We keep hearing the same request from farms and hunting camps: one person, alone, has to get a carcass of up to 100 kg off the ground, hang it by the hind legs and work on it. I'd like us to make a hand-hauled rope block and tackle with a gambrel, the spreader that goes through the hind legs. One person should haul the full load with no more than 400 N, using both hands, and raise it at least 3 m. If he lets go or slips, it must hold by itself, without anything to set, and the load may drop 20 mm at most. It must still do that with 150 kg on it. He must be able to lower from the ground, and turn the carcass while he works without winding up the rope.

It hangs from whatever is there, a hook or bolt up to 16 mm thick. Some people will also want to put a chain or scale hook, again up to 16 mm, on the load end. It has to run on ordinary 10 mm three-strand manila, because that's what the farm store sells when the rope wears out. The legs should hang at least 350 mm apart, but nothing may be wider than 550 mm or it won't go in the crate. People carry it to camp, so keep the hardware under 3 kg without rope. With 200 kg hung on it, no metal part may stay bent. It lives outdoors, wet and dirty, and gets a drop of oil at best. It's never for lifting people.

We expect to sell about 5,000 a year. Factory cost, rope included, should stay under 30 euros. How it's made and who makes it is up to you.

# The design

**What one pair of hands can lift**

I take the load as 1,000 N and allow a 10% loss at each small sheave. Three parts of rope need 1,000 / (1 + 1.1 + 1.21) × 1.1³ = 402 N at the hand, already over the limit. Four parts need 1,000 / 4.64 × 1.1⁴ = 315 N, which leaves room for drag in whatever guides and holds the rope. So the tackle has four parts and four sheaves, and the hand hauls 4 m for each metre of lift.

A 16 m rope, less 1.2 m for knots, turns and the closed length, gives 14.8 / 4 = 3.7 m of lift. At the start of a 3 m lift, 2.8 m of the fall, the free end that he hauls on, still hangs below the upper block.

**Two blocks of two sheaves**

The sheaves could sit in line or side by side. In line, each block needs a second axle and a longer shell. Side by side, one axle serves both, so I choose that for cost.

The sheave is 45 mm across, with a 5.25 mm groove radius for 10 mm rope. A 60 mm sheave would be kinder to the rope. But sheaves, cheeks and plates make up about 1 kg of the hardware, and their area would grow by (60/45)² = 1.8, taking the total from 2.6 kg to about 3.4 kg. The small sheave stays, and costs some rope life.

Each sheave runs in a 16 mm room. Its hub is 14.5 mm wide, so it has 0.75 mm of play a side, and the gap beside the rim is too narrow for the rope to enter. In the 200 kg test a sheave carries 1,000 N. The centre plate's hole is loose on the 9.3 mm axle, so I let the cheeks carry it alone, each 11.5 mm from its sheave's middle: 1,000 × 11.5 / 79 mm³ = 146 MPa, against a yield of about 180 MPa for C10C as hot rolled, and more once cold formed. Plain oiled bores save four bought bearings; the pull test has to show that they are enough.

Three of the four outer cheeks are the same casting. The fourth carries the lock. The upper centre plate runs down to a ring, the becket, where the rope starts. The lower one is a plain 5 mm plate.

**Holding the rope when the hand lets go**

A cleat has to be set by hand, so it fails the brief. A ratchet on the last sheave sounds simple, but the rope only goes half round it. With a friction of 0.2 it holds a ratio of e^(0.2π) = 1.87, so a 250 N rope still needs 134 N at the hand. The lock must grip the rope itself.

A toothed cam presses the rope into a smooth grooved jaw. A light spring keeps its teeth on the rope. Hauled rope slides over their sloping backs; rope running back drags the cam shut. The cam's face is a spiral that keeps the thrust slanted by 15 degrees at every rope thickness. The throat is 10 mm wide with the teeth resting on the rope, 7 mm after 45 degrees and 4 mm at the stop after 80 degrees.

To hold 250 N with a jaw friction of 0.2, the thrust is 250 / (sin 15° + 0.2 cos 15°) = 553 N. A stud held only in the back bracket would carry that as a cantilever: 553 × 8 / 19.7 mm³ = 225 MPa at its shoulder, before any overload. So the becket plate gets a wing that passes in front of the cam and holds the stud's other end.

**Letting the load down from the ground**

A trip cord would be a second line to tangle with the fall. Instead the fall runs through a hinged guide under the lock. Led outward, it swings the guide by up to 17 degrees. A lobe on the guide then lifts a peg on the cam, turns the cam back by 26 degrees and opens the throat to 12 mm, so the 10 mm rope runs free. When he lets go, the guide falls back and the cam closes.

The lobe has almost no leverage on a cam that has drawn tight: at 45 degrees the peg is nearly in line with its push, and past 48 degrees it is over centre. The user first hauls a little, then leads the fall outward. That makes an accidental release under load less likely, but it has to be learned.

**Hanging, turning and spreading**

Each block has a swivel eye whose headed shank is trapped in the neck. The lower one is there to let the carcass turn without twisting the rope. Both openings are 20 mm.

A straight spreader hung at its middle would see 500 N × 216 mm / 170 mm³ = 635 MPa in 12 mm rod at the working load. S355 yields at 355 MPa. An inverted V with a crossbar puts the arms in tension and the bar in compression, and cuts the longest bending lever from 216 to 49 mm, from the hook's low point to the bar. The hooks' low points are 433 mm apart.

A forged clevis joins the gambrel to the lower eye. The bow lies in its fork, shut in by a 12.7 mm pin, and its own 19 mm eye takes the chain or scale.

**Making 5,000 a year**

- *Cheeks, becket plate, swivel eyes and guide* are sand-cast ductile iron, tumbled and painted. The shapes need draft and walls of about 4 mm or more; small holes are drilled in jigs.
- *Sheaves* are sand-cast iron, then turned, because the groove would not draw from the sand.
- *The lower centre plate* is flat, so it is laser cut from mild steel.
- *The cam* is investment cast in 42CrMo4, which gives sharp teeth without machining, then hardened to 38 HRC and zinc plated.
- *Axles, studs and clevis pin* are cold formed from wire. Axles and studs have thin tails, peened against shoulders so that the journals do not swell.
- *The clevis* is drop forged in C45 with 7 degrees of draft, then drilled and hardened.
- *The gambrel* is S355 rod, bent cold, with milled points and a sawn bar welded in.
- *The cam spring* is coiled from stainless wire.

Rope, rivets, split cotter and tape are bought.

**Building it up from the back**

1. Lay the lock cheek down; stand the axle and cam stud in it.
2. Add spring, cam, guide and guide stud, then a sheave and the becket plate, with the guide's pin in the wing's slot.
3. Add the second sheave and the swivel eye, close the front cheek, rivet and peen.
4. Build the lower block the same way, without a lock.
5. Weld and paint the gambrel, put the clevis round its apex, pin it to the lower eye and spread the cotter.
6. Hold the cam open with a finger, reeve and knot the rope, and tape its tail.

**Check against the brief**

One change asked for below, to the lower eye, is not yet in the model that follows. It must be in it before it is released.

- *Pull, 400 N at most:* to be tested. The sheaves account for 315 N; I estimate 340 N with the guide's drag, and about 380 N if the bores run dry.
- *Lift, 3 m:* met; the rope allows 3.7 m.
- *Holds by itself, 20 mm drop, also at 150 kg:* to be tested. About 12 mm of rope should run back, a 3 mm drop; at the cam's stop it is about 23 mm, or 6 mm. The teeth need a grip of about 0.32 on manila, which only a trial with rope, also wet and dirty, can prove. These drops start with the teeth on the rope. If he lets go while lowering, the load is already moving, and runs on until the guide has fallen back and the cam has closed from 26 degrees open. A free fall covers 20 mm in 0.064 s, even from rest. The closing time has to be worked out and this drop tested; if it is too long, the guide needs a return spring.
- *Lowering from the ground:* to be tested, with the short haul first.
- *Turning the carcass:* missed with the blocks more than about 0.36 m apart. The lower eye turns all round, but with a friction of 0.2 its loaded seat resists with 1,000 N × 0.2 × 7 mm = 1.4 N m. At 3 m apart the four parts of rope, 22.6 mm from the middle, hold back with at most 1,000 N × (22.6 mm)² / 3,000 mm = 0.17 N m, so the rope twists before the eye turns. The two are equal at 0.17 / 1.4 × 3 m = 0.36 m. The eye needs a shielded ball thrust bearing under a separate head, as none can pass the cast one, and a wider and longer neck, on both blocks so that they still share a cheek. Size, weight and cost have to be worked out, and the turning tested wet and dirty.
- *16 mm hooks, 10 mm manila:* met, with openings of 20 and 19 mm, a matching groove and a 12 mm guide bore.
- *Legs 350 mm apart, width under 550 mm:* met, 433 mm and about 488 mm.
- *Hardware under 3 kg:* to be checked. It is 2.62 kg; the lower eye's bearing and the larger necks must stay within the 0.38 kg left.
- *No set at 200 kg:* to be tested. At the crossbar's centreline the arm sees 1,000 N × 48.5 mm / 170 mm³ = 285 MPa in bending and 6 MPa in tension, against 355 MPa. The bar sits this low for that reason: 10 mm higher, the lever would be 60.9 mm and the bending 358 MPa, and the weld bead can't be counted on to help. The castings still need the test.
- *Outdoor life:* to be tested. Paint, zinc and a stainless spring protect it, but nothing is sealed.
- *Never for people:* the instructions must say so.
- *Cost:* not costed. The shared cheek, plain bores, riveted blocks and laser-cut plate serve it; the lower eye's bearing will add to it. All parts, rope and assembly must be priced against the 30 euros before release.

design.py (build123d, millimetres) builds the pieces and their assembly, and ends with product, the parts list, where each made piece names the folder of its shop programs. Its other words: bodies: what moves as one, the first standing still; joins: how the copies of a body hold; joints: a tree, each at 0 in the pose drawn; holds_by: the pair that keeps a setting, or hand, or load; stops: copies that meet at the end of a range; couples: gears, screws, belts and cables; followers: pushed along until they touch; springs: their two ends; cables: drawn only; order: each copy with the way it comes from, and how far; show: about six seconds of the product at work; stands: false if it is held, hung or bolted down; mounted: what a wall, door or bench holds; set: formed after fitting; slack: loose by nature, but captive; in_place: wound, tied or threaded where it sits; carries: the load of its use; yearly: how many are made in a year; spec: the ratings, loads, sizes and flows of such a product.

FILE: design.py
"""Four-part rope block and tackle with a cam lock, a clevis and a gambrel. Working load 100 kg."""
from math import acos, degrees, exp, radians, sin, tan

from build123d import *


ROPE_D, ROPE_L, PARTS, LOAD = 10, 16000, 4, 1000
LAY, STRAND_D, TAPE_D, TAPE_L, LAPS, LAP_STEP = 36, 5.5, 12, 44, 6, 0.4
WALL, PLAY, EDGE_R, ROOT_R = 5, 0.75, 1.2, 2
DRAFT, FORGE_DRAFT = 1.5, 7

# Blocks: X across, Y toward the eye, Z along the axle. Each has two sheaves, and a back like its front
SHEAVE_D, SHEAVE_W, HUB_D, HUB_W, WEB_D, WEB_T = 45, 14, 15, 14.5, 27, 9
PITCH_R, GROOVE_R, GROOVE_FLARE, LIP_R = 20, ROPE_D / 2 + 0.25, 8, 0.5
CHEEK_R, CHEEK_T, RIM_W, RIM_H, COVE_R = 25, 4.5, 2.5, 2, 5
BOSS_D, BOSS_H = 20, 2.5
WINDOWS, WINDOW_D, WINDOW_R = 4, 9.5, 16
NECK_FOOT, NECK_TOP, NECK_T, SHOULDER = 28, 42, 9, (30, 34.5)
NECK_RIVETS, LUG_R, TAIL_RIVET, TAIL_LUG_R = [(-13.5, 40), (13.5, 40)], 6, (0, -30), 6.5
RIVET_HEAD, AXLE_HEAD, STUD_HEAD = (8, 1.3), (9, 2.5), (8.5, 1.5)
RIVET_D, RIVET_HOLE, AXLE_HOLE, AXLE_SEAT, STUD_HOLE, STUD_SEAT = 4, 4.2, 9.5, 6.5, 8.5, 6
PIN_PLAY, SEAT_PLAY = 0.2, 0.15  # of a journal in its bore, and of a tail before it is peened
EYE_Y, EYE_D, EYE_T, EYE_NECK = 69, 35, 7.5, 13.5
EYE_FLARE = [(47.5, EYE_NECK, EYE_NECK), (50, 15, 13), (54, 20, 10.5), (58, 26.5, 4.5)]  # Y, width, thickness
SHANK_D, HEAD_D, HEAD_H, SEAT_Y = 10, 16, 4.5, 33
BECKET_Y, BECKET_R, BECKET_T = -75, 9.5, 7
BECKET_SIDE = [(12, BECKET_Y), (9.5, -36), (20, -11)]
ROOM = HUB_W + 2 * PLAY
LANE, FACE = (WALL + ROOM) / 2, ROOM + CHEEK_T

# Lock: the block's axes turned by FALL, the angle at which the fall leaves its sheave.
FALL, CAM_AT, EAR_R = 12, (38, -32), 10.5
WING_ROOT, WING_TIP, WING_TIP_R, CRANK_L = [(20, -9), (20, -38), (24, -44)], (41, -62), 9.5, 7
SLOT_FOOT, SLOT_PIN, SLOT_PIN_D = (41.5, -63), (37, -55), 4.5
THROAT_COVER = [(-3, -42.5), (26, -41), (26, -13.5), (4, 0)]
NOSE_R, NOSE_ANGLE, CAM_HUB_R, CAM_SLOPE = 19.5, 270, 6.5, 15
CAM_OPEN, CAM_SHUT = -35, 80  # from the cam's rest on the rope: the throat is 13.5 and 4 wide
TEETH, TOOTH_H, TOOTH_PITCH, TOOTH_LAND, TOOTH_RAKE = 8, 2, 11.5, 1.5, 2.5  # the last three in degrees about the stud
PEG_R, PEG_ANGLE, PEG_D, PEG_L = 12, 305, 5.5, 5
SPRING_WIRE, COIL_R, COILS, COIL_PITCH, PRELOAD = 0.7, 5, 5, 0.8, 40  # preload in degrees with the cam shut
ANCHOR_R, ANCHOR_ANGLE, ANCHOR_D, TANG_L, TANG_R, POCKET_H = 9, 60, 2, 4, 1.4, 6
JAW_BACK, JAW_FACE, JAW_TOP, JAW_END, JAW_LEAD = 7, 17.5, -25, -44, 3.5
GUIDE_AT, GUIDE_W, GUIDE_LUG_R, GUIDE_TURN = (4, -57), 10, 7.5, 17
GUIDE_SILL, GUIDE_BORE, GUIDE_MOUTH, FINGER_Y, FINGER_W = -55, 12, 15, -40, 6
GUIDE_TOP, GUIDE_END, GUIDE_D, COLLAR_D, COLLAR_H = -48.5, -86, (20, 21), 23.5, 5
LOBE_T, LOBE = 4, [(21, -44.5), (29, -69), (44, -68), (53.5, -55)]
RAMP_L, RAMP_H = 2.5, 1.5
NOTCH = [Vector(CAM_AT) + Vector(r, side * PEG_D / 2).rotate(Axis.Z, PEG_ANGLE - stop)  # its flanks stop the cam's peg
         for side, stop in ((-1, CAM_SHUT), (1, CAM_OPEN)) for r in (PEG_R - 7, PEG_R + 5)[::side]]
BRACKET_T, BRACKET = 6, [(-1.5, -20), (-3.4, -57), GUIDE_AT, (13, -49), (20, -49), *NOTCH, (54, -27), (17, -7)]
PAD_H = (ROOM - GUIDE_W) / 2 - PLAY
CAM_FRONT = LANE - LOBE_T - 3 * PLAY  # the teeth pass behind the lobe at any end play of cam and guide

# Clevis: its pin lies along X, and its eye toward -Y.
LEG_D, LEG_X, LEG_L, CLEVIS_EAR_D, CLEVIS_EAR_T = 11, 20, 36, 25, 12
EAR_FLARE = [(-4, 21), (-11, 17.5), (-18, 13), (-26, 10)]  # Y, width
RING_Y, RING_D, RING_T, RING_HOLE, RING_MOUTH = -72.5, 46, 14, 19, 23
PIN_HOLE, PIN_D, COTTER_HOLE = 13, 12.7, 3.2  # a 1/2 inch pin, drilled for a split pin ISO 1234
PIN_GRIP = 2 * LEG_X + CLEVIS_EAR_T
COTTER_AT = PIN_GRIP + 3

# Gambrel: the origin is the middle of the rod at the apex.
ROD_D, SLOPE, ARM_L, BAR_D, BAR_DROP = 12, 39, 230, 11, 126
APEX_R = 35
HOOK_R, HOOK_TURN, POINT_TURN, TIP_L, POINT_D = 25, 60, 72, 7, 3
BAR_HALF = (BAR_DROP - APEX_R) / tan(radians(SLOPE)) + (APEX_R - ROD_D / 2) / sin(radians(SLOPE))

# Headed pieces, as (diameter, length) steps from the head down. Each thin tail is peened against a shoulder
AXLE_TAIL = (AXLE_SEAT - SEAT_PLAY, CHEEK_T + BOSS_H)
AXLE = [AXLE_HEAD, AXLE_TAIL, (AXLE_HOLE - PIN_PLAY, WALL + 2 * ROOM), AXLE_TAIL, AXLE_HEAD]
STUD_D, STUD_TAIL = STUD_HOLE - PIN_PLAY, STUD_SEAT - SEAT_PLAY
CAM_STUD = [STUD_HEAD, (STUD_TAIL, WALL), (STUD_D, WALL / 2 + ROOM), (STUD_TAIL, BRACKET_T), STUD_HEAD]
GUIDE_STUD = [(11, 1.5), (STUD_D, GUIDE_W + 2 * PLAY), (STUD_TAIL, BRACKET_T + PAD_H), STUD_HEAD]
CLEVIS_PIN = [(20, 5), (PIN_D, COTTER_AT + 5)]

LOCK = Rot(0, 0, FALL)
FRONT, BACK = Pos(0, 0, WALL / 2), Pos(0, 0, -WALL / 2) * Rot(0, 180, 0)
LOCK_PLANE = Plane(Rot(0, 180, 0) * LOCK)  # the lock's axes in the back cheek's own frame
ANCHOR = Vector(CAM_AT) + Vector(ANCHOR_R, (SPRING_WIRE - ANCHOR_D) / 2).rotate(Axis.Z, ANCHOR_ANGLE)
RIVET_HOLES = [(p, RIVET_HOLE) for p in (*NECK_RIVETS, TAIL_RIVET)]
SHELL_HOLES, PLATE_HOLES = [((0, 0), AXLE_SEAT), *RIVET_HOLES], [((0, 0), AXLE_HOLE), *RIVET_HOLES]
LOCK_HOLES = [*SHELL_HOLES, *((LOCK_PLANE.from_local_coords(p), d)
                              for p, d in ((CAM_AT, STUD_SEAT), (GUIDE_AT, STUD_SEAT), (ANCHOR, ANCHOR_D)))]
BECKET_HOLES = [*PLATE_HOLES, (Vector(CAM_AT).rotate(Axis.Z, FALL), STUD_SEAT)]
LEVER_HOLES, GUIDE_HOLES = [((0, 0), STUD_HOLE)], [(GUIDE_AT, STUD_HOLE)]
ON_BASE = (Align.CENTER, Align.CENTER, Align.MIN)


def polar(r, angle):
    return Vector(r, 0).rotate(Axis.Z, angle)


def near(sketch, *points):
    """The corners of a sketch that lie at these points."""
    return [sketch.vertices().sort_by_distance(p)[0] for p in points]


def drill(holes):
    for centre, d in holes:
        with Locations(centre):
            Hole(d / 2)


def shell_outline():
    """The round shell with its neck, two neck lugs and tail lug."""
    with BuildSketch() as outline:
        Circle(CHEEK_R)
        x, y = NECK_RIVETS[1]
        Rectangle(2 * (x + LUG_R), y, align=(Align.CENTER, Align.MIN))
        Rectangle(2 * x, NECK_TOP, align=(Align.CENTER, Align.MIN))
        with Locations(*NECK_RIVETS):
            Circle(LUG_R)
        with Locations(TAIL_RIVET):
            Circle(TAIL_LUG_R)
        low = Vector(TAIL_RIVET) + polar(TAIL_LUG_R, -30)
        high = low + polar(CHEEK_R, 60)
        Polygon(low, high, (-high.X, high.Y), (-low.X, low.Y), align=None)
        fillet(outline.vertices().filter_by_position(Axis.Y, 10, CHEEK_R), 30)
        fillet(outline.vertices().filter_by_position(Axis.Y, -CHEEK_R, -10), 12)
        fillet(outline.vertices().filter_by_position(Axis.Y, NECK_TOP - 0.1, NECK_TOP + 0.1), EDGE_R)
    return outline.sketch


def mortise():
    """The room for a sheave, seen from the side."""
    with BuildSketch(Plane.YZ) as room:
        Polygon((BECKET_Y, 0), (NECK_FOOT, 0), (NECK_FOOT - 1, ROOM), (BECKET_Y, ROOM), align=None)
        fillet(near(room, (NECK_FOOT, ROOM)), 6)
    return room.sketch


def socket():
    """The stepped socket in which an eye swivels."""
    with BuildPart() as hollow:
        with BuildSketch() as profile:
            shank, head = SHANK_D / 2 + PLAY, HEAD_D / 2 + PLAY
            foot, top = SEAT_Y - HEAD_H - 2, NECK_TOP + 2 * LUG_R
            Polygon((0, foot), (head, foot), (head, SEAT_Y), (shank, SEAT_Y), (shank, top), (0, top), align=None)
            fillet(near(profile, (head, foot)), ROOT_R)
        revolve(axis=Axis.Y)
    return hollow.part


def make_cheek(holes=SHELL_HOLES):
    """An outer cheek. Z = 0 is the face that meets the centre plate."""
    with BuildPart() as cheek:
        extrude(shell_outline(), FACE, taper=DRAFT)
        with BuildSketch(Plane.YZ) as crank:
            high, low = (SHOULDER[0], FACE), (SHOULDER[1], NECK_T)
            Polygon(high, low, (EYE_Y, NECK_T), (EYE_Y, 2 * FACE), (0, FACE), align=None)
            fillet(near(crank, high), 8)
            fillet(near(crank, low), ROOT_R)
        extrude(amount=CHEEK_R, both=True, mode=Mode.SUBTRACT)
        outside = cheek.edges().filter_by(lambda e: e.bounding_box().min.Z > 1)
        fillet(outside.filter_by(lambda e: e.length < CHEEK_R or abs(e.center().X) > 1), EDGE_R)
        extrude(mortise(), 2 * CHEEK_R, both=True, mode=Mode.SUBTRACT)
        with Locations(TAIL_RIVET):  # spacer post
            Cone(TAIL_LUG_R - 1.5, TAIL_LUG_R - 1, ROOM, align=ON_BASE)
        with BuildSketch(Plane.XZ) as boss_and_rim:
            with Locations((0, FACE)):
                Polygon((0, -2), (BOSS_D / 2 + 0.5, -2), (BOSS_D / 2, BOSS_H), (0, BOSS_H), align=None)
            with BuildLine(Pos(CHEEK_R, FACE)):
                rim = Polyline((-RIM_W - 0.7 * COVE_R, -0.1), (-0.6, -2), (-0.8, RIM_H), (-RIM_W, RIM_H))
                RadiusArc(rim @ 1, rim @ 0, COVE_R)
            make_face()
            fillet(boss_and_rim.vertices().filter_by(lambda v: v.X > 1 and v.Y > FACE), 1)
        revolve(axis=Axis.Z)
        add(FRONT.inverse() * socket(), mode=Mode.SUBTRACT)
        with BuildSketch(Plane.XY.offset(FACE + RIM_H)):
            with PolarLocations(WINDOW_R, WINDOWS):
                Circle(WINDOW_D / 2)
        extrude(amount=-CHEEK_T - RIM_H, taper=2 * DRAFT, mode=Mode.SUBTRACT)
        drill(holes)
    return cheek.part


def make_lock_cheek(holes=LOCK_HOLES):
    """The upper back cheek: its bracket carries the jaw, both studs and the cam's spring."""
    with BuildPart() as cheek:
        inside = LOCK_PLANE.offset(-ROOM)
        with BuildSketch(inside):  # the bracket's web, from the rim outward
            Circle(4 * CHEEK_R)
            Circle(CHEEK_R - 2, mode=Mode.SUBTRACT)
        extrude(amount=-BRACKET_T)
        with BuildSketch(inside) as jaw:
            Polygon((JAW_BACK, JAW_END), (JAW_FACE, JAW_END), (JAW_FACE, JAW_TOP), (JAW_BACK, JAW_TOP), align=None)
            fillet(jaw.vertices(), 2.5)
        extrude(amount=ROOM - PLAY, taper=1)
        fillet(cheek.edges(Select.LAST).group_by(Axis.Z)[-1].sort_by(Axis.Y), ROOT_R)
        with BuildSketch(inside) as bracket:
            Polygon(*BRACKET, align=None)
            with Locations(GUIDE_AT):
                Circle(GUIDE_LUG_R)
            with Locations(CAM_AT):
                Circle(PEG_R - PEG_D / 2 - PLAY)
            fillet(bracket.vertices().filter_by(lambda v: v.X > JAW_BACK and GUIDE_SILL < v.Y < JAW_TOP), ROOT_R)
        extrude(amount=ROOM, both=True, taper=1, mode=Mode.INTERSECT)
        fillet(cheek.edges().group_by(Axis.Z)[-1], EDGE_R)
        rope = Plane(inside * Pos(PITCH_R, (JAW_TOP + JAW_END) / 2, ROOM / 2))
        with BuildSketch(rope) as groove:  # it keeps the pinched rope from spreading, and is smooth so as not to chafe it
            half = (JAW_TOP - JAW_END) / 2
            side = [(GROOVE_R + 0.5 * JAW_LEAD, -half - 1), (GROOVE_R, JAW_LEAD - half - 1)]
            Polygon((0, -half - 1), *side, *[(x, -y) for x, y in side[::-1]], (0, half + 1), align=None)
            fillet(groove.vertices().group_by(Axis.X)[1], ROPE_D)
        revolve(axis=Axis(rope.origin, rope.y_dir), mode=Mode.SUBTRACT)
        with Locations(inside * Pos(GUIDE_AT)):  # pad under the guide
            Cone(GUIDE_LUG_R - 1, GUIDE_LUG_R - 2, PAD_H, align=ON_BASE)
        add(make_cheek(holes=[]))
        drill(holes)
    return cheek.part


def make_centre_plate():
    """Steel plate that parts the two sheaves of the lower block."""
    with BuildPart() as plate:
        extrude(shell_outline(), WALL / 2, both=True)
        extrude(section(socket(), Plane.XY), WALL, both=True, mode=Mode.SUBTRACT)  # notch for the eye
        drill([(centre, d + PIN_PLAY) for centre, d in PLATE_HOLES])
    return plate.part


def wing():
    """The slotted arm, cranked forward over the lock. It bears the cam's stud, and its slot ends the guide's swing."""
    with BuildPart() as arm:
        with BuildSketch() as plate:
            tip = [Vector(WING_TIP) + polar(WING_TIP_R, a) for a in (205, 280, 355)]
            notch, top = [Vector(CAM_AT) + polar(EAR_R, a) for a in (-45, 52)]
            with BuildLine():
                Polyline(top, *WING_ROOT, tip[0])
                end = ThreePointArc(*tip)
                TangentArc(end @ 1, notch, tangent=end % 1)
                RadiusArc(notch, top, -EAR_R)
            make_face()
            fillet(near(plate, top, WING_ROOT[-1], notch), 3)
        extrude(amount=WALL, taper=DRAFT)
        crank = Plane((WING_ROOT[0][0] + 1, 0, WALL / 2), z_dir=(-WALL / 2, 0, CRANK_L))
        fillet(arm.edges().group_by(Axis.Z)[-1], EDGE_R)
        split(bisect_by=crank, keep=Keep.BOTTOM)
        with BuildSketch():
            reach = Vector(SLOT_PIN) - GUIDE_AT
            swing = GUIDE_TURN - degrees(PLAY / reach.length)
            track = [reach.rotate(Axis.Z, turn) + GUIDE_AT for turn in (0, swing / 2, swing)]
            for path in (Edge.make_line(SLOT_PIN, SLOT_FOOT), Edge.make_three_point_arc(*track)):
                SlotArc(path, SLOT_PIN_D + 2 * PLAY)
        extrude(amount=WALL, taper=-DRAFT, mode=Mode.SUBTRACT)
    return arm.part


def make_becket_plate(holes=BECKET_HOLES):
    """The upper centre plate. Its leg ends in a ring for the rope's standing end; its wing is the front of the lock."""
    with BuildSketch() as outline:
        add(shell_outline())
        leg = [*BECKET_SIDE, *[(-x, y) for x, y in BECKET_SIDE[::-1]]]
        Polygon(*leg, align=None)
        Polygon(*THROAT_COVER, rotation=FALL, align=None)
        fillet(near(outline, leg[-2]), 30)
        fillet(near(outline, *[Vector(p).rotate(Axis.Z, FALL) for p in THROAT_COVER[:2]]), 4)
        with Locations((0, BECKET_Y)):
            Circle(BECKET_R, mode=Mode.SUBTRACT)
    with BuildPart() as plate:
        extrude(outline.sketch, WALL / 2, taper=2 * DRAFT)
        mirror(about=Plane.XY)
        extrude(section(socket(), Plane.XY), WALL, both=True, mode=Mode.SUBTRACT)  # notch for the eye
        with Locations((0, BECKET_Y)):
            Torus(BECKET_R, BECKET_T / 2, rotation=(0, 0, -90))
        add(LOCK * wing())
        drill(holes)
    return plate.part


def make_swivel_eye():
    with BuildPart() as eye:
        with BuildSketch() as stem:
            foot, collar, throat = SEAT_Y - HEAD_H, NECK_TOP + 2 * PLAY, EYE_FLARE[0][0]
            side = [(HEAD_D / 2, foot + 0.5), (HEAD_D / 2, SEAT_Y), (SHANK_D / 2, SEAT_Y), (SHANK_D / 2, collar), (EYE_NECK / 2, collar)]
            Polygon((0, foot), *side, (EYE_NECK / 2, throat), (0, throat), align=None)
            fillet(near(stem, *side), 0.7)
        revolve(axis=Axis.Y)
        for y, wide, thick in EYE_FLARE:
            with BuildSketch(Plane.XZ.offset(-y)):
                Ellipse(wide / 2, thick / 2)
        loft()
        with Locations((0, EYE_Y)):
            Torus((EYE_D - EYE_T) / 2, EYE_T / 2, rotation=(0, 0, 90))
    return eye.part


def make_sheave():
    with BuildPart() as sheave:
        with BuildSketch(Plane.XZ) as profile:
            web = [(HUB_D / 2 + 1, WEB_T / 2), (WEB_D / 2 - 2, WEB_T / 2)]
            side = [(AXLE_HOLE / 2, HUB_W / 2), (HUB_D / 2, HUB_W / 2), *web, (WEB_D / 2, SHEAVE_W / 2), (SHEAVE_D / 2, SHEAVE_W / 2)]
            Polygon(*[(r, -z) for r, z in side], *side[::-1], align=None)
            fillet(profile.vertices().filter_by(lambda v: abs(v.Y) < WEB_T / 2 + 0.1), ROOT_R)
            with Locations((PITCH_R, 0)):
                Circle(GROOVE_R, mode=Mode.SUBTRACT)
                root = polar(GROOVE_R, 90 + GROOVE_FLARE)
                lip = root + polar(GROOVE_R, GROOVE_FLARE)
                Polygon((root.X, -root.Y), (lip.X, -lip.Y), lip, root, align=None, mode=Mode.SUBTRACT)
            fillet(profile.vertices().group_by(Axis.X)[-1], LIP_R)
        revolve(axis=Axis.Z)
    return sheave.part


def spiral(turn, sunk=0):
    """The point of the cam's face so far behind its nose. The rope's thrust slants by CAM_SLOPE at every width of the throat."""
    return polar(NOSE_R * exp(-tan(radians(CAM_SLOPE)) * radians(turn)) - sunk, NOSE_ANGLE - turn)


def make_cam_lever(holes=LEVER_HOLES):
    """A ratchet-toothed cam. The peg through its tail takes the spring and the stops behind, and the guide's lobe in front."""
    with BuildPart() as cam:  # Z = 0 is the middle of the rope
        back, peg = Plane.XY.offset(PLAY - ROOM / 2), polar(PEG_R, PEG_ANGLE)
        with BuildSketch(back) as sector:
            turns = [k * TOOTH_PITCH for k in range(TEETH)]
            teeth = [p for t in turns for p in (spiral(t - TOOTH_RAKE, TOOTH_H), spiral(t), spiral(t + TOOTH_LAND))]
            heel = polar(NOSE_R - 1, NOSE_ANGLE + 10)
            Polygon((0, 0), polar(CAM_HUB_R - 1, 155), *teeth[:0:-1], heel, peg, align=None)
            fillet(near(sector, *teeth[3::3]), 0.6)
            fillet(near(sector, heel), ROOT_R)
        extrude(amount=ROOM / 2 - PLAY + CAM_FRONT)
        with BuildSketch(back):  # room for the spring
            SlotArc(Edge.make_line((0, 0), polar(2, PEG_ANGLE)), 2 * CAM_HUB_R + 0.5)
        extrude(amount=POCKET_H, mode=Mode.SUBTRACT)
        with Locations(back.offset(POCKET_H)):
            Cylinder(CAM_HUB_R, ROOM + WALL / 2 - 2 * PLAY - POCKET_H, align=ON_BASE)
        with Locations(back.offset(-PEG_L) * Pos(peg)):
            Cylinder(PEG_D / 2, ROOM + WALL / 2 - 2 * PLAY + PEG_L, align=ON_BASE)
        drill(holes)
    return cam.part


def spring_path():
    """From the tang in the bracket, along the fixed leg and round the coils, to the leg on the cam's peg. Z = 0 is the bracket's face."""
    start = ANCHOR_ANGLE + degrees(acos(COIL_R / ANCHOR_R))
    end = PEG_ANGLE - degrees(acos((COIL_R + (SPRING_WIRE + PEG_D) / 2) / PEG_R))
    with BuildLine() as path:
        coil = Helix(COIL_PITCH, COIL_PITCH * (COILS + (end - start) / 360), COIL_R, (0, 0, 1), mode=Mode.PRIVATE).rotate(Axis.Z, start)
        tang = polar(ANCHOR_R, ANCHOR_ANGLE)
        FilletPolyline(tang - (0, 0, TANG_L), tang + (0, 0, 1), coil @ 0, radius=TANG_R)
        add(coil)
        Line(coil @ 1, coil @ 1 + polar(PEG_R - 0.5, end + 90))
    return path.wire()


def make_cam_spring():
    """A torsion spring round the cam's stud. It keeps the teeth on the rope, and winds tighter as the cam opens."""
    with BuildPart() as spring:
        path = spring_path()
        with BuildSketch(path ^ 0):
            Circle(SPRING_WIRE / 2)
        sweep(path=path)
    return spring.part


def guide_relief():
    """Behind its lobe the guide is open for the jaw and the cam; the bore begins there with a bell mouth."""
    with BuildPart() as room:
        sill = Plane((PITCH_R, GUIDE_SILL, 0), (1, 0, 0), (0, -1, 0))
        with BuildSketch(sill):
            r, x, z = COLLAR_D / 2, -GUIDE_BORE / 2, LANE - PLAY - LOBE_T
            Polygon((-r, -r), (r, -r), (r, z), (x, z), (x + 0.5, r), (-r, r), align=None)
        extrude(amount=GUIDE_SILL - GUIDE_TOP - 2)
        with Locations(sill):
            Cone(GUIDE_MOUTH / 2, GUIDE_BORE / 2 - 1, 4, align=ON_BASE)
    return room.part

def make_rope_guide(holes=GUIDE_HOLES):
    """A tube on a lug. Led outward by the fall, its lobe lifts the cam off the rope; at rest its finger lies on the jaw's back."""
    with BuildPart() as guide:
        with BuildSketch(Pos(PITCH_R, 0)) as tube:
            collar = [(COLLAR_D / 2, GUIDE_END), (COLLAR_D / 2, GUIDE_END + COLLAR_H)]
            barrel = [(GUIDE_D[1] / 2, GUIDE_END + COLLAR_H + 1), (GUIDE_D[0] / 2, GUIDE_TOP + 1)]
            Polygon((0, GUIDE_END - 0.5), *collar, *barrel, (0, GUIDE_TOP + 1), align=None)
            fillet(near(tube, *collar), ROOT_R)
        revolve(axis=Axis((PITCH_R, 0, 0), (0, 1, 0)))
        add(guide_relief(), mode=Mode.SUBTRACT)
        with BuildSketch(Plane.XY.offset(LANE - PLAY - LOBE_T)) as lobe:
            Polygon(*LOBE, align=None)
            fillet(near(lobe, *LOBE[1:3]), 8)
            fillet(near(lobe, LOBE[3]), ROOT_R)
        extrude(amount=LOBE_T, taper=DRAFT)
        with BuildSketch(Pos(PITCH_R, GUIDE_TOP)):  # draft on the top
            Rectangle(3 * COLLAR_D, -GUIDE_END, align=(Align.CENTER, Align.MAX))
        extrude(amount=COLLAR_D, both=True, taper=DRAFT, mode=Mode.INTERSECT)
        fillet(guide.edges().filter_by(Plane.XY).filter_by(lambda e: e.center().X > CAM_AT[0]), EDGE_R)  # the rim that lifts the peg
        with BuildSketch(Plane.YZ):  # ramp that leads the cam's heel behind the lobe when both are tilted in their play
            with Locations((GUIDE_TOP, LANE - PLAY - LOBE_T)):
                Polygon((-RAMP_L, 0), (0, 0), (0, RAMP_H), align=None)
        extrude(amount=LOBE[3][0], mode=Mode.SUBTRACT)
        with BuildSketch(Pos(*SLOT_PIN, LANE - PLAY)):
            Circle(SLOT_PIN_D / 2)
        extrude(amount=WALL + PLAY, taper=DRAFT)
        fillet(guide.edges().sort_by(Axis.Z)[-1], 1.8)
        with BuildSketch() as lug:
            x, y = GUIDE_AT
            wall = PITCH_R - GUIDE_MOUTH / 2 - 0.3
            Polygon((x, y - GUIDE_LUG_R + 1), (wall, y - 12), (wall, GUIDE_SILL - 0.5), (x, GUIDE_SILL - 0.5), align=None)
            SlotArc(Edge.make_line((x - 2, y), (JAW_BACK - FINGER_W / 2, FINGER_Y)), FINGER_W)
            with Locations(GUIDE_AT):
                Circle(GUIDE_LUG_R)
            fillet(lug.vertices().filter_by(lambda v: v.X < JAW_BACK + 1), EDGE_R)
        extrude(amount=GUIDE_W / 2, both=True, taper=DRAFT)
        drill(holes)
        if holes:
            with Locations(Plane((PITCH_R, GUIDE_END, 0), (1, 0, 0), (0, -1, 0))):
                CounterSinkHole(GUIDE_BORE / 2, GUIDE_MOUTH / 2, GUIDE_SILL - GUIDE_END - 1, 90)
    return guide.part


def stepped_pin(steps):
    """An axle, stud or rivet as set. Z = 0 is the underside of its head."""
    with BuildPart() as pin:
        z = head = steps[0][1]
        for d, length in steps:
            z -= length
            with Locations((0, 0, z)):
                Cylinder(d / 2, length, align=ON_BASE)
        rims = pin.edges().filter_by(GeomType.CIRCLE).sort_by(Axis.Z)
        fillet([rims[0], rims[-1]], head / 3)
    return pin.part


def make_axle():
    return stepped_pin(AXLE)


def make_cam_stud():
    return stepped_pin(CAM_STUD)


def make_guide_stud():
    return stepped_pin(GUIDE_STUD)


def make_neck_rivet():
    return stepped_pin([RIVET_HEAD, (RIVET_D, WALL + 2 * NECK_T), RIVET_HEAD])


def make_tail_rivet():
    return stepped_pin([RIVET_HEAD, (RIVET_D, WALL + 2 * FACE), RIVET_HEAD])


def make_clevis_pin():
    with BuildPart() as pin:
        add(stepped_pin(CLEVIS_PIN))
        with Locations(Plane((0, 0, -COTTER_AT), z_dir=(1, 0, 0))):
            Hole(COTTER_HOLE / 2)
    return pin.part


def make_cotter():
    """Split pin ISO 1234, 3.2 x 22, with its legs bent round the clevis pin."""
    with BuildPart() as cotter:
        r = COTTER_HOLE / 2 - 0.15
        Cylinder(r, PIN_D + 1.2, rotation=(0, 90, 0))
        with Locations((PIN_D / 2 + 2.4, 0)):
            Torus(1.5 * r, r / 2)
        with BuildLine():
            legs = CenterArc((0, 0), PIN_D / 2 + 0.8, 115, 130)
        with BuildSketch(legs ^ 0):
            Circle(r / 2)
        sweep()
    return cotter.part


def forged_boss(d, thick):
    """A round-rimmed disc about X, with draft from the parting."""
    with BuildPart() as boss:
        with BuildSketch():
            RectangleRounded(thick, d - 0.2, thick / 2 - 1)
        extrude(amount=d / 2 + 1, both=True, taper=FORGE_DRAFT)
        with BuildSketch() as profile:
            Rectangle(thick + 1, d / 2, align=(Align.CENTER, Align.MIN))
            fillet(profile.vertices().group_by(Axis.Y)[-1], thick / 2 - 0.5)
        revolve(axis=Axis.X, mode=Mode.INTERSECT)
    return boss.part


def make_clevis(holes=True):
    """A forged fork with an eye. The gambrel lies in the fork; the eye takes a chain or a scale."""
    with BuildPart() as clevis:
        add(Pos(LEG_X, 0) * forged_boss(CLEVIS_EAR_D, CLEVIS_EAR_T))
        for y, wide in EAR_FLARE:
            with BuildSketch(Plane((LEG_X, y, 0), (0, 0, 1), (0, 1, 0))):
                Ellipse(wide / 2, LEG_D / 2 - 0.6)
        loft()
        mirror(about=Plane.YZ)
        with BuildLine():
            leg = Line((LEG_X, 0), (LEG_X, -LEG_L))
            CenterArc((0, -LEG_L), LEG_X, 0, -180)
            Line((-LEG_X, -LEG_L), (-LEG_X, 0))
        with BuildSketch(Plane(leg @ 0, (1, 0, 0), leg % 0)):
            Circle(LEG_D / 2)
        sweep()
        add(Pos(0, RING_Y) * Rot(180, 0, 0) * forged_boss(RING_D, RING_T))
        if holes:
            with Locations(Plane.YZ):
                Hole(PIN_HOLE / 2)
            # The eye's hole lies across the dies' pull, so it is drilled and countersunk
            with Locations(*[Plane((side * RING_T / 2, RING_Y, 0), (0, 1, 0), (side, 0, 0)) for side in (1, -1)]):
                CounterSinkHole(RING_HOLE / 2, RING_MOUTH / 2, RING_T, 90)
    return clevis.part


def bow_path():
    """The middle of the rod: from the apex into one hook, and on along its tapered point."""
    with BuildLine() as rod:
        apex = JernArc((0, 0), (1, 0), APEX_R, -SLOPE)
        arm = PolarLine(apex @ 1, ARM_L, -SLOPE)
        hook = JernArc(arm @ 1, arm % 1, HOOK_R, HOOK_TURN)
    with BuildLine() as point:
        turn = JernArc(hook @ 1, hook % 1, HOOK_R, POINT_TURN)
        PolarLine(turn @ 1, TIP_L, direction=turn % 1)
    return rod.wire(), point.wire()


def make_gambrel_bow():
    """An inverted V of bent rod with upturned points."""
    rod, point = bow_path()
    with BuildPart() as bow:
        with BuildSketch(Plane(rod @ 0, (0, 0, 1), rod % 0)):
            Circle(ROD_D / 2)
        sweep(path=rod)
        for t in (k / 16 for k in range(17)):
            with BuildSketch(Plane(point @ t, (0, 0, 1), point % t)):
                Circle((ROD_D + (POINT_D - ROD_D) * t) / 2)
        loft()
        mirror(about=Plane.YZ)
    return bow.part


def make_crossbar():
    with BuildPart() as bar:
        with BuildSketch():
            Trapezoid(2 * (BAR_HALF + BAR_D / tan(radians(SLOPE))), 2 * BAR_D, SLOPE)
        extrude(amount=BAR_D, both=True)
        Cylinder(BAR_D / 2, 3 * BAR_HALF, rotation=(0, 90, 0), mode=Mode.INTERSECT)
    return bar.part


def make_tape():
    """Black PVC tape, wound round the rope's tail."""
    with BuildPart() as tape:
        with Locations(*[(0, 0, k * TAPE_L / LAPS) for k in range(LAPS)]):
            Cone(TAPE_D / 2 - LAP_STEP, TAPE_D / 2, TAPE_L / LAPS, align=ON_BASE)
        Hole(ROPE_D / 2)
    return tape.part


def at(place, *point):
    return (place * Pos(*point)).position


def way(place, *direction):
    return (at(place, *direction) - place.position).normalized()


UPPER = Pos(0, 0, 633) * Rot(90, 0, -6)
LOWER = Pos(4, 0, 206) * Rot(0, 15, 12) * Rot(90, 0, 180)
GUIDE = UPPER * LOCK * Pos(0, 0, -LANE)
LEVER = GUIDE * Pos(CAM_AT)
SPRING = LEVER * Pos(0, 0, -ROOM / 2)
KNOT = GUIDE * Pos(PITCH_R, GUIDE_END - ROPE_D / 2)
TAPE = KNOT * Pos(-9, -9) * Rot(0, 0, -30) * Rot(90, 0, 0)
LOWER_EYE = LOWER * Rot(0, 70, 0)
SADDLE = LOWER_EYE * Pos(0, EYE_Y + 7.5) * Rot(25, 0, 0)
CLEVIS = SADDLE * Pos(0, -4.6) * Rot(0, 0, 51) * Rot(0, 90, 0)
PIN = CLEVIS * Pos(PIN_GRIP / 2, 0) * Rot(0, 90, 205)
FORK_AXIS, FORK_SHIFT, FALLEN = (12, 1, 1), 1, 155
FORK = CLEVIS * Pos(0, -43) * Rot(0, 60, 0) * Pos(0, 0, -FORK_SHIFT)
GAMBREL = FORK * Location((0, 0, 0), FORK_AXIS, -FALLEN) * Pos(0, 0, FORK_SHIFT)

SPAN = [(-32, 0, 496), (-28, 0, 462), (-9, 0, 440), (5, 0, 414), (7, 6, 382)]
HANK = [(8, 9, 374), (9, 23, 337), (-13, 10, 321), (-16, -2, 305), (6, 8, 283), (33, 18, 269),
        (34, -10, 264), (17, -31, 253), (-2, -31, 257), (-16, -16, 272), (-10, 17, 279), (13, 38, 303),
        (-30, 9, 343), (-26, -12, 360), (-1, -7, 358), (27, 16, 348), (35, 0, 368), (10, -20, 384),
        (-16, -20, 385), (-34, -2, 371), (-11, 25, 368), (23, 30, 366), (40, 7, 364), (30, -16, 358),
        (12, -10, 349), (27, 17, 336), (39, 7, 324), (27, -8, 309), (17, -3, 286), (20, 3, 262)]
OVERHAND = [(0, 0, 0), (2, -5, -6), (9, -2, -3), (6, -1, 7), (-5, 0, 8), (-15, -1, 3), (-19, -7, -3), (-12, -3, -6)]


def run(place, *points):
    return [at(place, *p) for p in points]


def beside(points, across, deep):
    """One part of a bundle that runs through these points."""
    p = [Vector(q) for q in points]
    planes = [Plane(b, (c - a).cross(Vector(0, 1, 0)), a - c) for a, b, c in zip([p[0], *p], p, [*p[1:], p[-1]])]
    return [plane.from_local_coords((across, deep)) for plane in planes]


def over(block, lane):
    return [at(block * Rot(0, 0, -a), -PITCH_R, 0, lane) for a in range(0, 181, 30)]


def under(lane):
    return [at(LOWER, -14, TAIL_RIVET[1], lane), *over(LOWER, lane), at(LOWER, 14, TAIL_RIVET[1], lane)]


def strands(runs):
    """The three strands of a right-laid rope, at each quarter of its lay."""
    laid, out, r = ([], [], []), Vector(1, 1, 1), (ROPE_D - STRAND_D) / 2
    for body, points in runs:
        line = Edge.make_spline(points)
        steps = round(4 * line.length / LAY)
        for k in range(steps + 1):
            middle, ahead = line @ (k / steps), line % (k / steps)
            out = ahead.cross(out).normalized()
            for n, strand in enumerate(laid):
                side = out.rotate(Axis((0, 0, 0), ahead), 120 * n) * r
                heading = (ahead * LAY + ahead.cross(side) * radians(360)).normalized()
                strand.append([body, [round(v, 1) for v in middle + side], [round(v, 2) for v in heading]])
    return laid


# The rope: from its knot behind the becket round sheaves 1 to 4, then between jaw and cam, and through the guide to its stopper knot.
A, B, C, D = (0, 5), (-9, 0), (0, -5), (9, 0)  # the four parts' places in the bundle
STANDING_END = [*run(UPPER, (-2, -90, -24), (-10, -68, -24)),  # the knot's tail
                *run(UPPER * Pos(-5, -57, -16) * Rot(0, -25, 0) * Rot(180, 0, 0), *OVERHAND[::-1]),
                *run(UPPER * Pos(0, BECKET_Y), (0, 4, -9), (0, 0, 0), (0, -5, 8), (0, -16, 8))]
OVER_FRONT = [at(UPPER, -33, -25, LANE), *over(UPPER, LANE)[1:], *run(UPPER, (17, -27, LANE), (-8, -83, 17))]
OVER_BACK = [at(UPPER, -26, -50, -LANE), *over(UPPER, -LANE)[:-1]]
ROPE = strands([
    ("upper", [*STANDING_END, *beside(SPAN, *A)]),
    ("lower", [*beside(HANK, *A), *under(LANE), *beside(HANK, *B)[::-1]]),
    ("upper", [*beside(SPAN, *B)[::-1], *OVER_FRONT, *beside(SPAN, *C)]),
    ("lower", [*beside(HANK, *C), *under(-LANE), *beside(HANK, *D)[::-1]]),
    ("upper", [*beside(SPAN, *D)[::-1], *OVER_BACK, *[at(GUIDE, PITCH_R, y) for y in (0, JAW_TOP, JAW_END)]]),
    ("guide", [at(GUIDE, PITCH_R, y) for y in (GUIDE_SILL - 3, GUIDE_END + 3)]),
    ("tail", [*run(KNOT, *OVERHAND), *[at(TAPE, 0, 0, z) for z in range(0, TAPE_L + 8, 8)]]),
])

if __name__ == "__main__":
    cheek, eye, sheave, axle = make_cheek(), make_swivel_eye(), make_sheave(), make_axle()
    neck_rivet, tail_rivet = make_neck_rivet(), make_tail_rivet()
    assembly = Compound(children=[
        *[place * eye for place in (UPPER, LOWER_EYE)],  # Swivel eye
        *[place * cheek for place in (UPPER * FRONT, LOWER * FRONT, LOWER * BACK)],  # Cheek
        UPPER * BACK * make_lock_cheek(),  # Lock cheek-1
        UPPER * make_becket_plate(),  # Becket plate-1
        LOWER * make_centre_plate(),  # Centre plate-1
        *[block * Pos(0, 0, z) * sheave for z in (LANE, -LANE) for block in (LOWER, UPPER)],  # Sheave
        *[block * FRONT * Pos(0, 0, FACE + BOSS_H) * axle for block in (UPPER, LOWER)],  # Axle
        *[block * FRONT * Pos(*p, NECK_T) * neck_rivet for block in (UPPER, LOWER) for p in NECK_RIVETS],  # Neck rivet
        *[block * FRONT * Pos(*TAIL_RIVET, FACE) * tail_rivet for block in (UPPER, LOWER)],  # Tail rivet
        LEVER * make_cam_lever(),  # Cam lever-1
        SPRING * make_cam_spring(),  # Cam spring-1
        LEVER * Pos(0, 0, LANE + WALL) * make_cam_stud(),  # Cam stud-1
        GUIDE * make_rope_guide(),  # Rope guide-1
        GUIDE * Pos(*GUIDE_AT, GUIDE_W / 2 + PLAY) * make_guide_stud(),  # Guide stud-1
        TAPE * make_tape(),  # Tape-1
        CLEVIS * make_clevis(),  # Clevis-1
        PIN * make_clevis_pin(),  # Clevis pin-1
        PIN * Pos(0, 0, -COTTER_AT) * make_cotter(),  # Cotter-1
        GAMBREL * make_gambrel_bow(),  # Gambrel bow-1
        GAMBREL * Pos(0, -BAR_DROP) * make_crossbar(),  # Crossbar-1
    ])


def made(folder, material="ductile iron", finish="#463c35 paint", **more):
    return {"folder": folder, "material": material, "finish": finish, **more}


def hinge(name, on, place, axis=(0, 0, 1), **more):
    return {"name": name, "type": "hinge", "on": on, "moves": name, "at": place.position, "axis": way(place, *axis), **more}


def put(place, *copies, side=(0, 0, 1), **more):
    return {"put": copies, "from": way(place, *side), "travel": 70, **more}


def hoist(lift, guide=0, cam=0):
    """The fall, the lock and the four sheaves when the load has risen so far. At 0 the cam's teeth ride on the rope."""
    sheaves = {f"sheave {n}": -round(degrees(n * lift / PITCH_R)) for n in range(1, PARTS + 1)}
    return {"haul": PARTS * lift, "guide": guide, "cam": cam, **sheaves}


CLOSING, LIFT = 300, (ROPE_L - 1200) / PARTS  # until the blocks meet: from rest, and with the hank shaken out
THRUST = 550  # of the held rope, between cam and jaw, with a friction of 0.2 in the jaw
IN_BECKET = min((p for _, p, _ in ROPE[0]), key=lambda p: abs(at(UPPER, 0, BECKET_Y) - Vector(p)))
LOCKED = {"guide": 0, "cam": 45}  # the loaded rope is squeezed to 7 mm
TOUCHING, LIFTED = {"guide": 11, "cam": 0}, {"guide": GUIDE_TURN, "cam": -26}  # the lobe meets the peg, and opens the throat to 12 mm
PLUMB = {"swivel": 89, "pin": -33, "clevis": 116, "gambrel": FALLEN}
WIRE, ROD, PLATE = "cold-heading steel C10C", "structural steel S355", "mild steel S235"
CAM_STEEL, SPRING_STEEL = "alloy steel 42CrMo4", "stainless spring steel 301"
BROWN, TAN, BLACK_ZINC = "#6b503c paint", "#7a5a3c paint", "#463c35 blackened zinc steel"
PEENED = {"Axle-1": ["Cheek-1", "Lock cheek-1"], "Axle-2": ["Cheek-2", "Cheek-3"],
          "Cam stud-1": ["Becket plate-1", "Lock cheek-1"], "Guide stud-1": ["Lock cheek-1"]}
product = {
    "name": "Rope block and tackle with cam lock and gambrel",
    "yearly": 5000,
    "pieces": {
        "Swivel eye": made("swivel_eye"),
        "Cheek": made("cheek"),
        "Lock cheek": made("lock_cheek"),
        "Becket plate": made("becket_plate"),
        "Centre plate": made("centre_plate", PLATE),
        "Sheave": made("sheave", "cast iron"),
        "Cam lever": made("cam_lever", CAM_STEEL, BLACK_ZINC),
        "Cam spring": made("cam_spring", SPRING_STEEL, "stainless steel"),
        "Rope guide": made("rope_guide"),
        "Axle": made("axle", WIRE, BLACK_ZINC, set=True),
        "Cam stud": made("cam_stud", WIRE, BLACK_ZINC, set=True),
        "Guide stud": made("guide_stud", WIRE, BLACK_ZINC, set=True),
        "Clevis": made("clevis", "steel C45", TAN),
        "Clevis pin": made("clevis_pin", WIRE, TAN),
        "Gambrel bow": made("gambrel_bow", ROD, BROWN),
        "Crossbar": made("crossbar", ROD, BROWN),
        # Each rivet is long enough to fill its painted hole and form its head
        "Neck rivet": {"bought": "thin flat-head solid rivet 4 x 32, JIS B 1213", "material": "steel", "finish": BLACK_ZINC, "set": True},
        "Tail rivet": {"bought": "thin flat-head solid rivet 4 x 55, JIS B 1213", "material": "steel", "finish": BLACK_ZINC, "set": True},
        "Cotter": {"bought": "split cotter pin ISO 1234 3.2 x 22", "material": "steel", "finish": "zinc steel", "set": True},
        "Tape": {"bought": "PVC tape 19 mm", "material": "PVC", "finish": "black plastic", "grams": 1},
    },
    "bodies": {
        "hanger": ["Swivel eye-1"],
        "upper": ["Cheek-1", "Becket plate-1", "Lock cheek-1", "Axle-1", "Neck rivet-1", "Neck rivet-2", "Tail rivet-1",
                  "Cam stud-1", "Cam spring-1", "Guide stud-1"],
        "lower": ["Cheek-2", "Centre plate-1", "Cheek-3", "Axle-2", "Neck rivet-3", "Neck rivet-4", "Tail rivet-2"],
        **{f"sheave {n}": [f"Sheave-{n}"] for n in range(1, PARTS + 1)},
        "cam": ["Cam lever-1"], "guide": ["Rope guide-1"], "tail": ["Tape-1"], "swivel": ["Swivel eye-2"],
        "pin": ["Clevis pin-1", "Cotter-1"], "clevis": ["Clevis-1"], "gambrel": ["Gambrel bow-1", "Crossbar-1"],
    },
    "joins": [*[[pin, piece, "stake"] for pin, pieces in PEENED.items() for piece in pieces],
              ["Crossbar-1", "Gambrel bow-1", "weld"]],
    "joints": [
        hinge("upper", "hanger", UPPER * Pos(0, SEAT_Y), (0, 1, 0)),
        hinge("guide", "upper", GUIDE * Pos(GUIDE_AT), range=[0, GUIDE_TURN], holds_by="hand"),
        hinge("cam", "upper", LEVER, (0, 0, -1), range=[CAM_OPEN, CAM_SHUT]),
        # The hand holds the fall, or else the cam's teeth do; with the hank shaken out it runs PARTS * LIFT, in any direction
        {"name": "haul", "type": "slide", "on": "guide", "moves": "tail", "at": at(TAPE, 0, 0, TAPE_L / 2), "axis": way(GUIDE, 1, -6, 1),
         "range": [0, PARTS * CLOSING], "slack": True, "holds_by": "hand"},
        {"name": "lift", "type": "cord", "on": "upper", "moves": "lower", "at": IN_BECKET, "axis": [0, 0, -1],
         "range": [-CLOSING, LIFT - CLOSING]},
        *[hinge(f"sheave {n}", *(("upper", UPPER), ("lower", LOWER))[n % 2]) for n in range(1, PARTS + 1)],
        hinge("swivel", "lower", LOWER * Pos(0, SEAT_Y), (0, 1, 0), after={"clevis": 30}),
        hinge("pin", "swivel", SADDLE, (1, 0, 0), slack=True),  # a loose link in the eye, which also rocks and slides
        # The range ends where the gambrel meets the block; if it swings aside in the fork, the clevis goes on to 270
        hinge("clevis", "pin", CLEVIS, (-1, 0, 0), range=[0, 196], holds_by="load"),
        hinge("gambrel", "clevis", FORK, FORK_AXIS, slack=True),  # a loose link in the fork, which swings every way
    ],
    "stops": [{"joint": "guide", "at": 0, "between": ["Rope guide-1", "Lock cheek-1"]},
              {"joint": "guide", "at": GUIDE_TURN, "between": ["Rope guide-1", "Becket plate-1"]},
              *[{"joint": "cam", "at": a, "between": ["Cam lever-1", "Lock cheek-1"]} for a in (CAM_OPEN, CAM_SHUT)]],
    # The spring shuts the cam on the rope, which draws it tight. Past 48 the peg is over centre, and the lobe cannot lift it:
    # a haul turns the cam back (with no rope in it, a finger), and only then does a taut fall, led outward, hold it open
    "followers": [{"joint": "cam", "between": ["Cam lever-1", "Rope guide-1"], "toward": 1}],
    "springs": [{"copy": "Cam spring-1", "from": ["upper", at(SPRING, *spring_path() @ 0)], "to": ["cam", at(SPRING, *spring_path() @ 1)]}],
    "couples": [{"follows": "lift", "drive": "haul", "ratio": -1 / PARTS, "cable": True}],  # the rope also turns the sheaves
    "order": [
        {"put": ["Lock cheek-1"]},
        put(UPPER, "Axle-1", "Cam stud-1"),
        *[put(UPPER, copy) for copy in ("Cam spring-1", "Cam lever-1", "Rope guide-1", "Guide stud-1", "Sheave-4", "Becket plate-1")],
        put(UPPER, "Sheave-2", "Swivel eye-1"), put(UPPER, "Cheek-1"), put(UPPER, "Neck rivet-1", "Neck rivet-2", "Tail rivet-1"),
        {"group": "lower block", "steps": [
            {"put": ["Cheek-3"]}, *[put(LOWER, copy) for copy in ("Axle-2", "Sheave-3", "Centre plate-1")],
            put(LOWER, "Sheave-1", "Swivel eye-2"), put(LOWER, "Cheek-2"), put(LOWER, "Neck rivet-3", "Neck rivet-4", "Tail rivet-2")]},
        put(LOWER, "@lower block"),
        {"group": "gambrel", "steps": [
            {"put": ["Gambrel bow-1"]}, put(GAMBREL, "Crossbar-1"),
            put(CLEVIS, "Clevis-1", side=(0, -1), turn={"at": CLEVIS.position, "axis": way(CLEVIS, 0, -1), "angle": 45})]},
        put(LOWER_EYE, "@gambrel", side=(1, 1)), put(PIN, "Clevis pin-1"), put(PIN, "Cotter-1", side=(1, 0)),
        {"put": ["Tape-1"], "in_place": "wound"},  # before this the rope is reeved and knotted, and its standing end is whipped
    ],
    "show": [
        {"move": hoist(15), "seconds": 0.4},
        {"move": {**hoist(65), "swivel": 60, "clevis": 76, "gambrel": FALLEN / 2}, "seconds": 0.9, "steady": True},
        {"move": {**hoist(95), **PLUMB}, "seconds": 0.7, "steady": True},
        {"move": hoist(132), "seconds": 1},
        {"move": hoist(129, **LOCKED), "seconds": 0.7},  # the hand lets go: the rope draws the cam tight
        {"move": hoist(132, **TOUCHING), "seconds": 0.6},  # a short haul turns it back
        {"move": LIFTED, "seconds": 0.4},  # the fall, led outward, lifts it off
        {"move": hoist(72, **LIFTED), "seconds": 1.2},
        {"move": TOUCHING, "seconds": 0.2, "steady": True},
        {"move": hoist(69, **LOCKED), "seconds": 0.4, "steady": True},  # let go again, the load is caught
    ],
    "carries": [{"on": ["Gambrel bow-1"], "newtons": LOAD}],

    "spec": {"size": [480, None, None], "grams": 2600,  # without the rope
             "work": [{"drive": "haul", "by": "arm", "out": "lift", "travel": CLOSING, "newtons": LOAD}],
             "loads": [{"on": "Cam stud-1", "newtons": THRUST, "way": way(GUIDE, *polar(1, CAM_SLOPE)),
                        "at": at(GUIDE * Pos(CAM_AT), *polar(-STUD_D / 2, CAM_SLOPE))},
                       {"joint": "guide", "newtons": 190}, {"joint": "cam", "newtons": 150}]},  # the fall led aside; a hand on the cam
    "stands": False,
    "mounted": ["Swivel eye-1"],  # it hangs on a hook, and can swing there
    "cables": [{"d": STRAND_D, "finish": "#b98650 manila rope", "through": strand} for strand in ROPE],
}
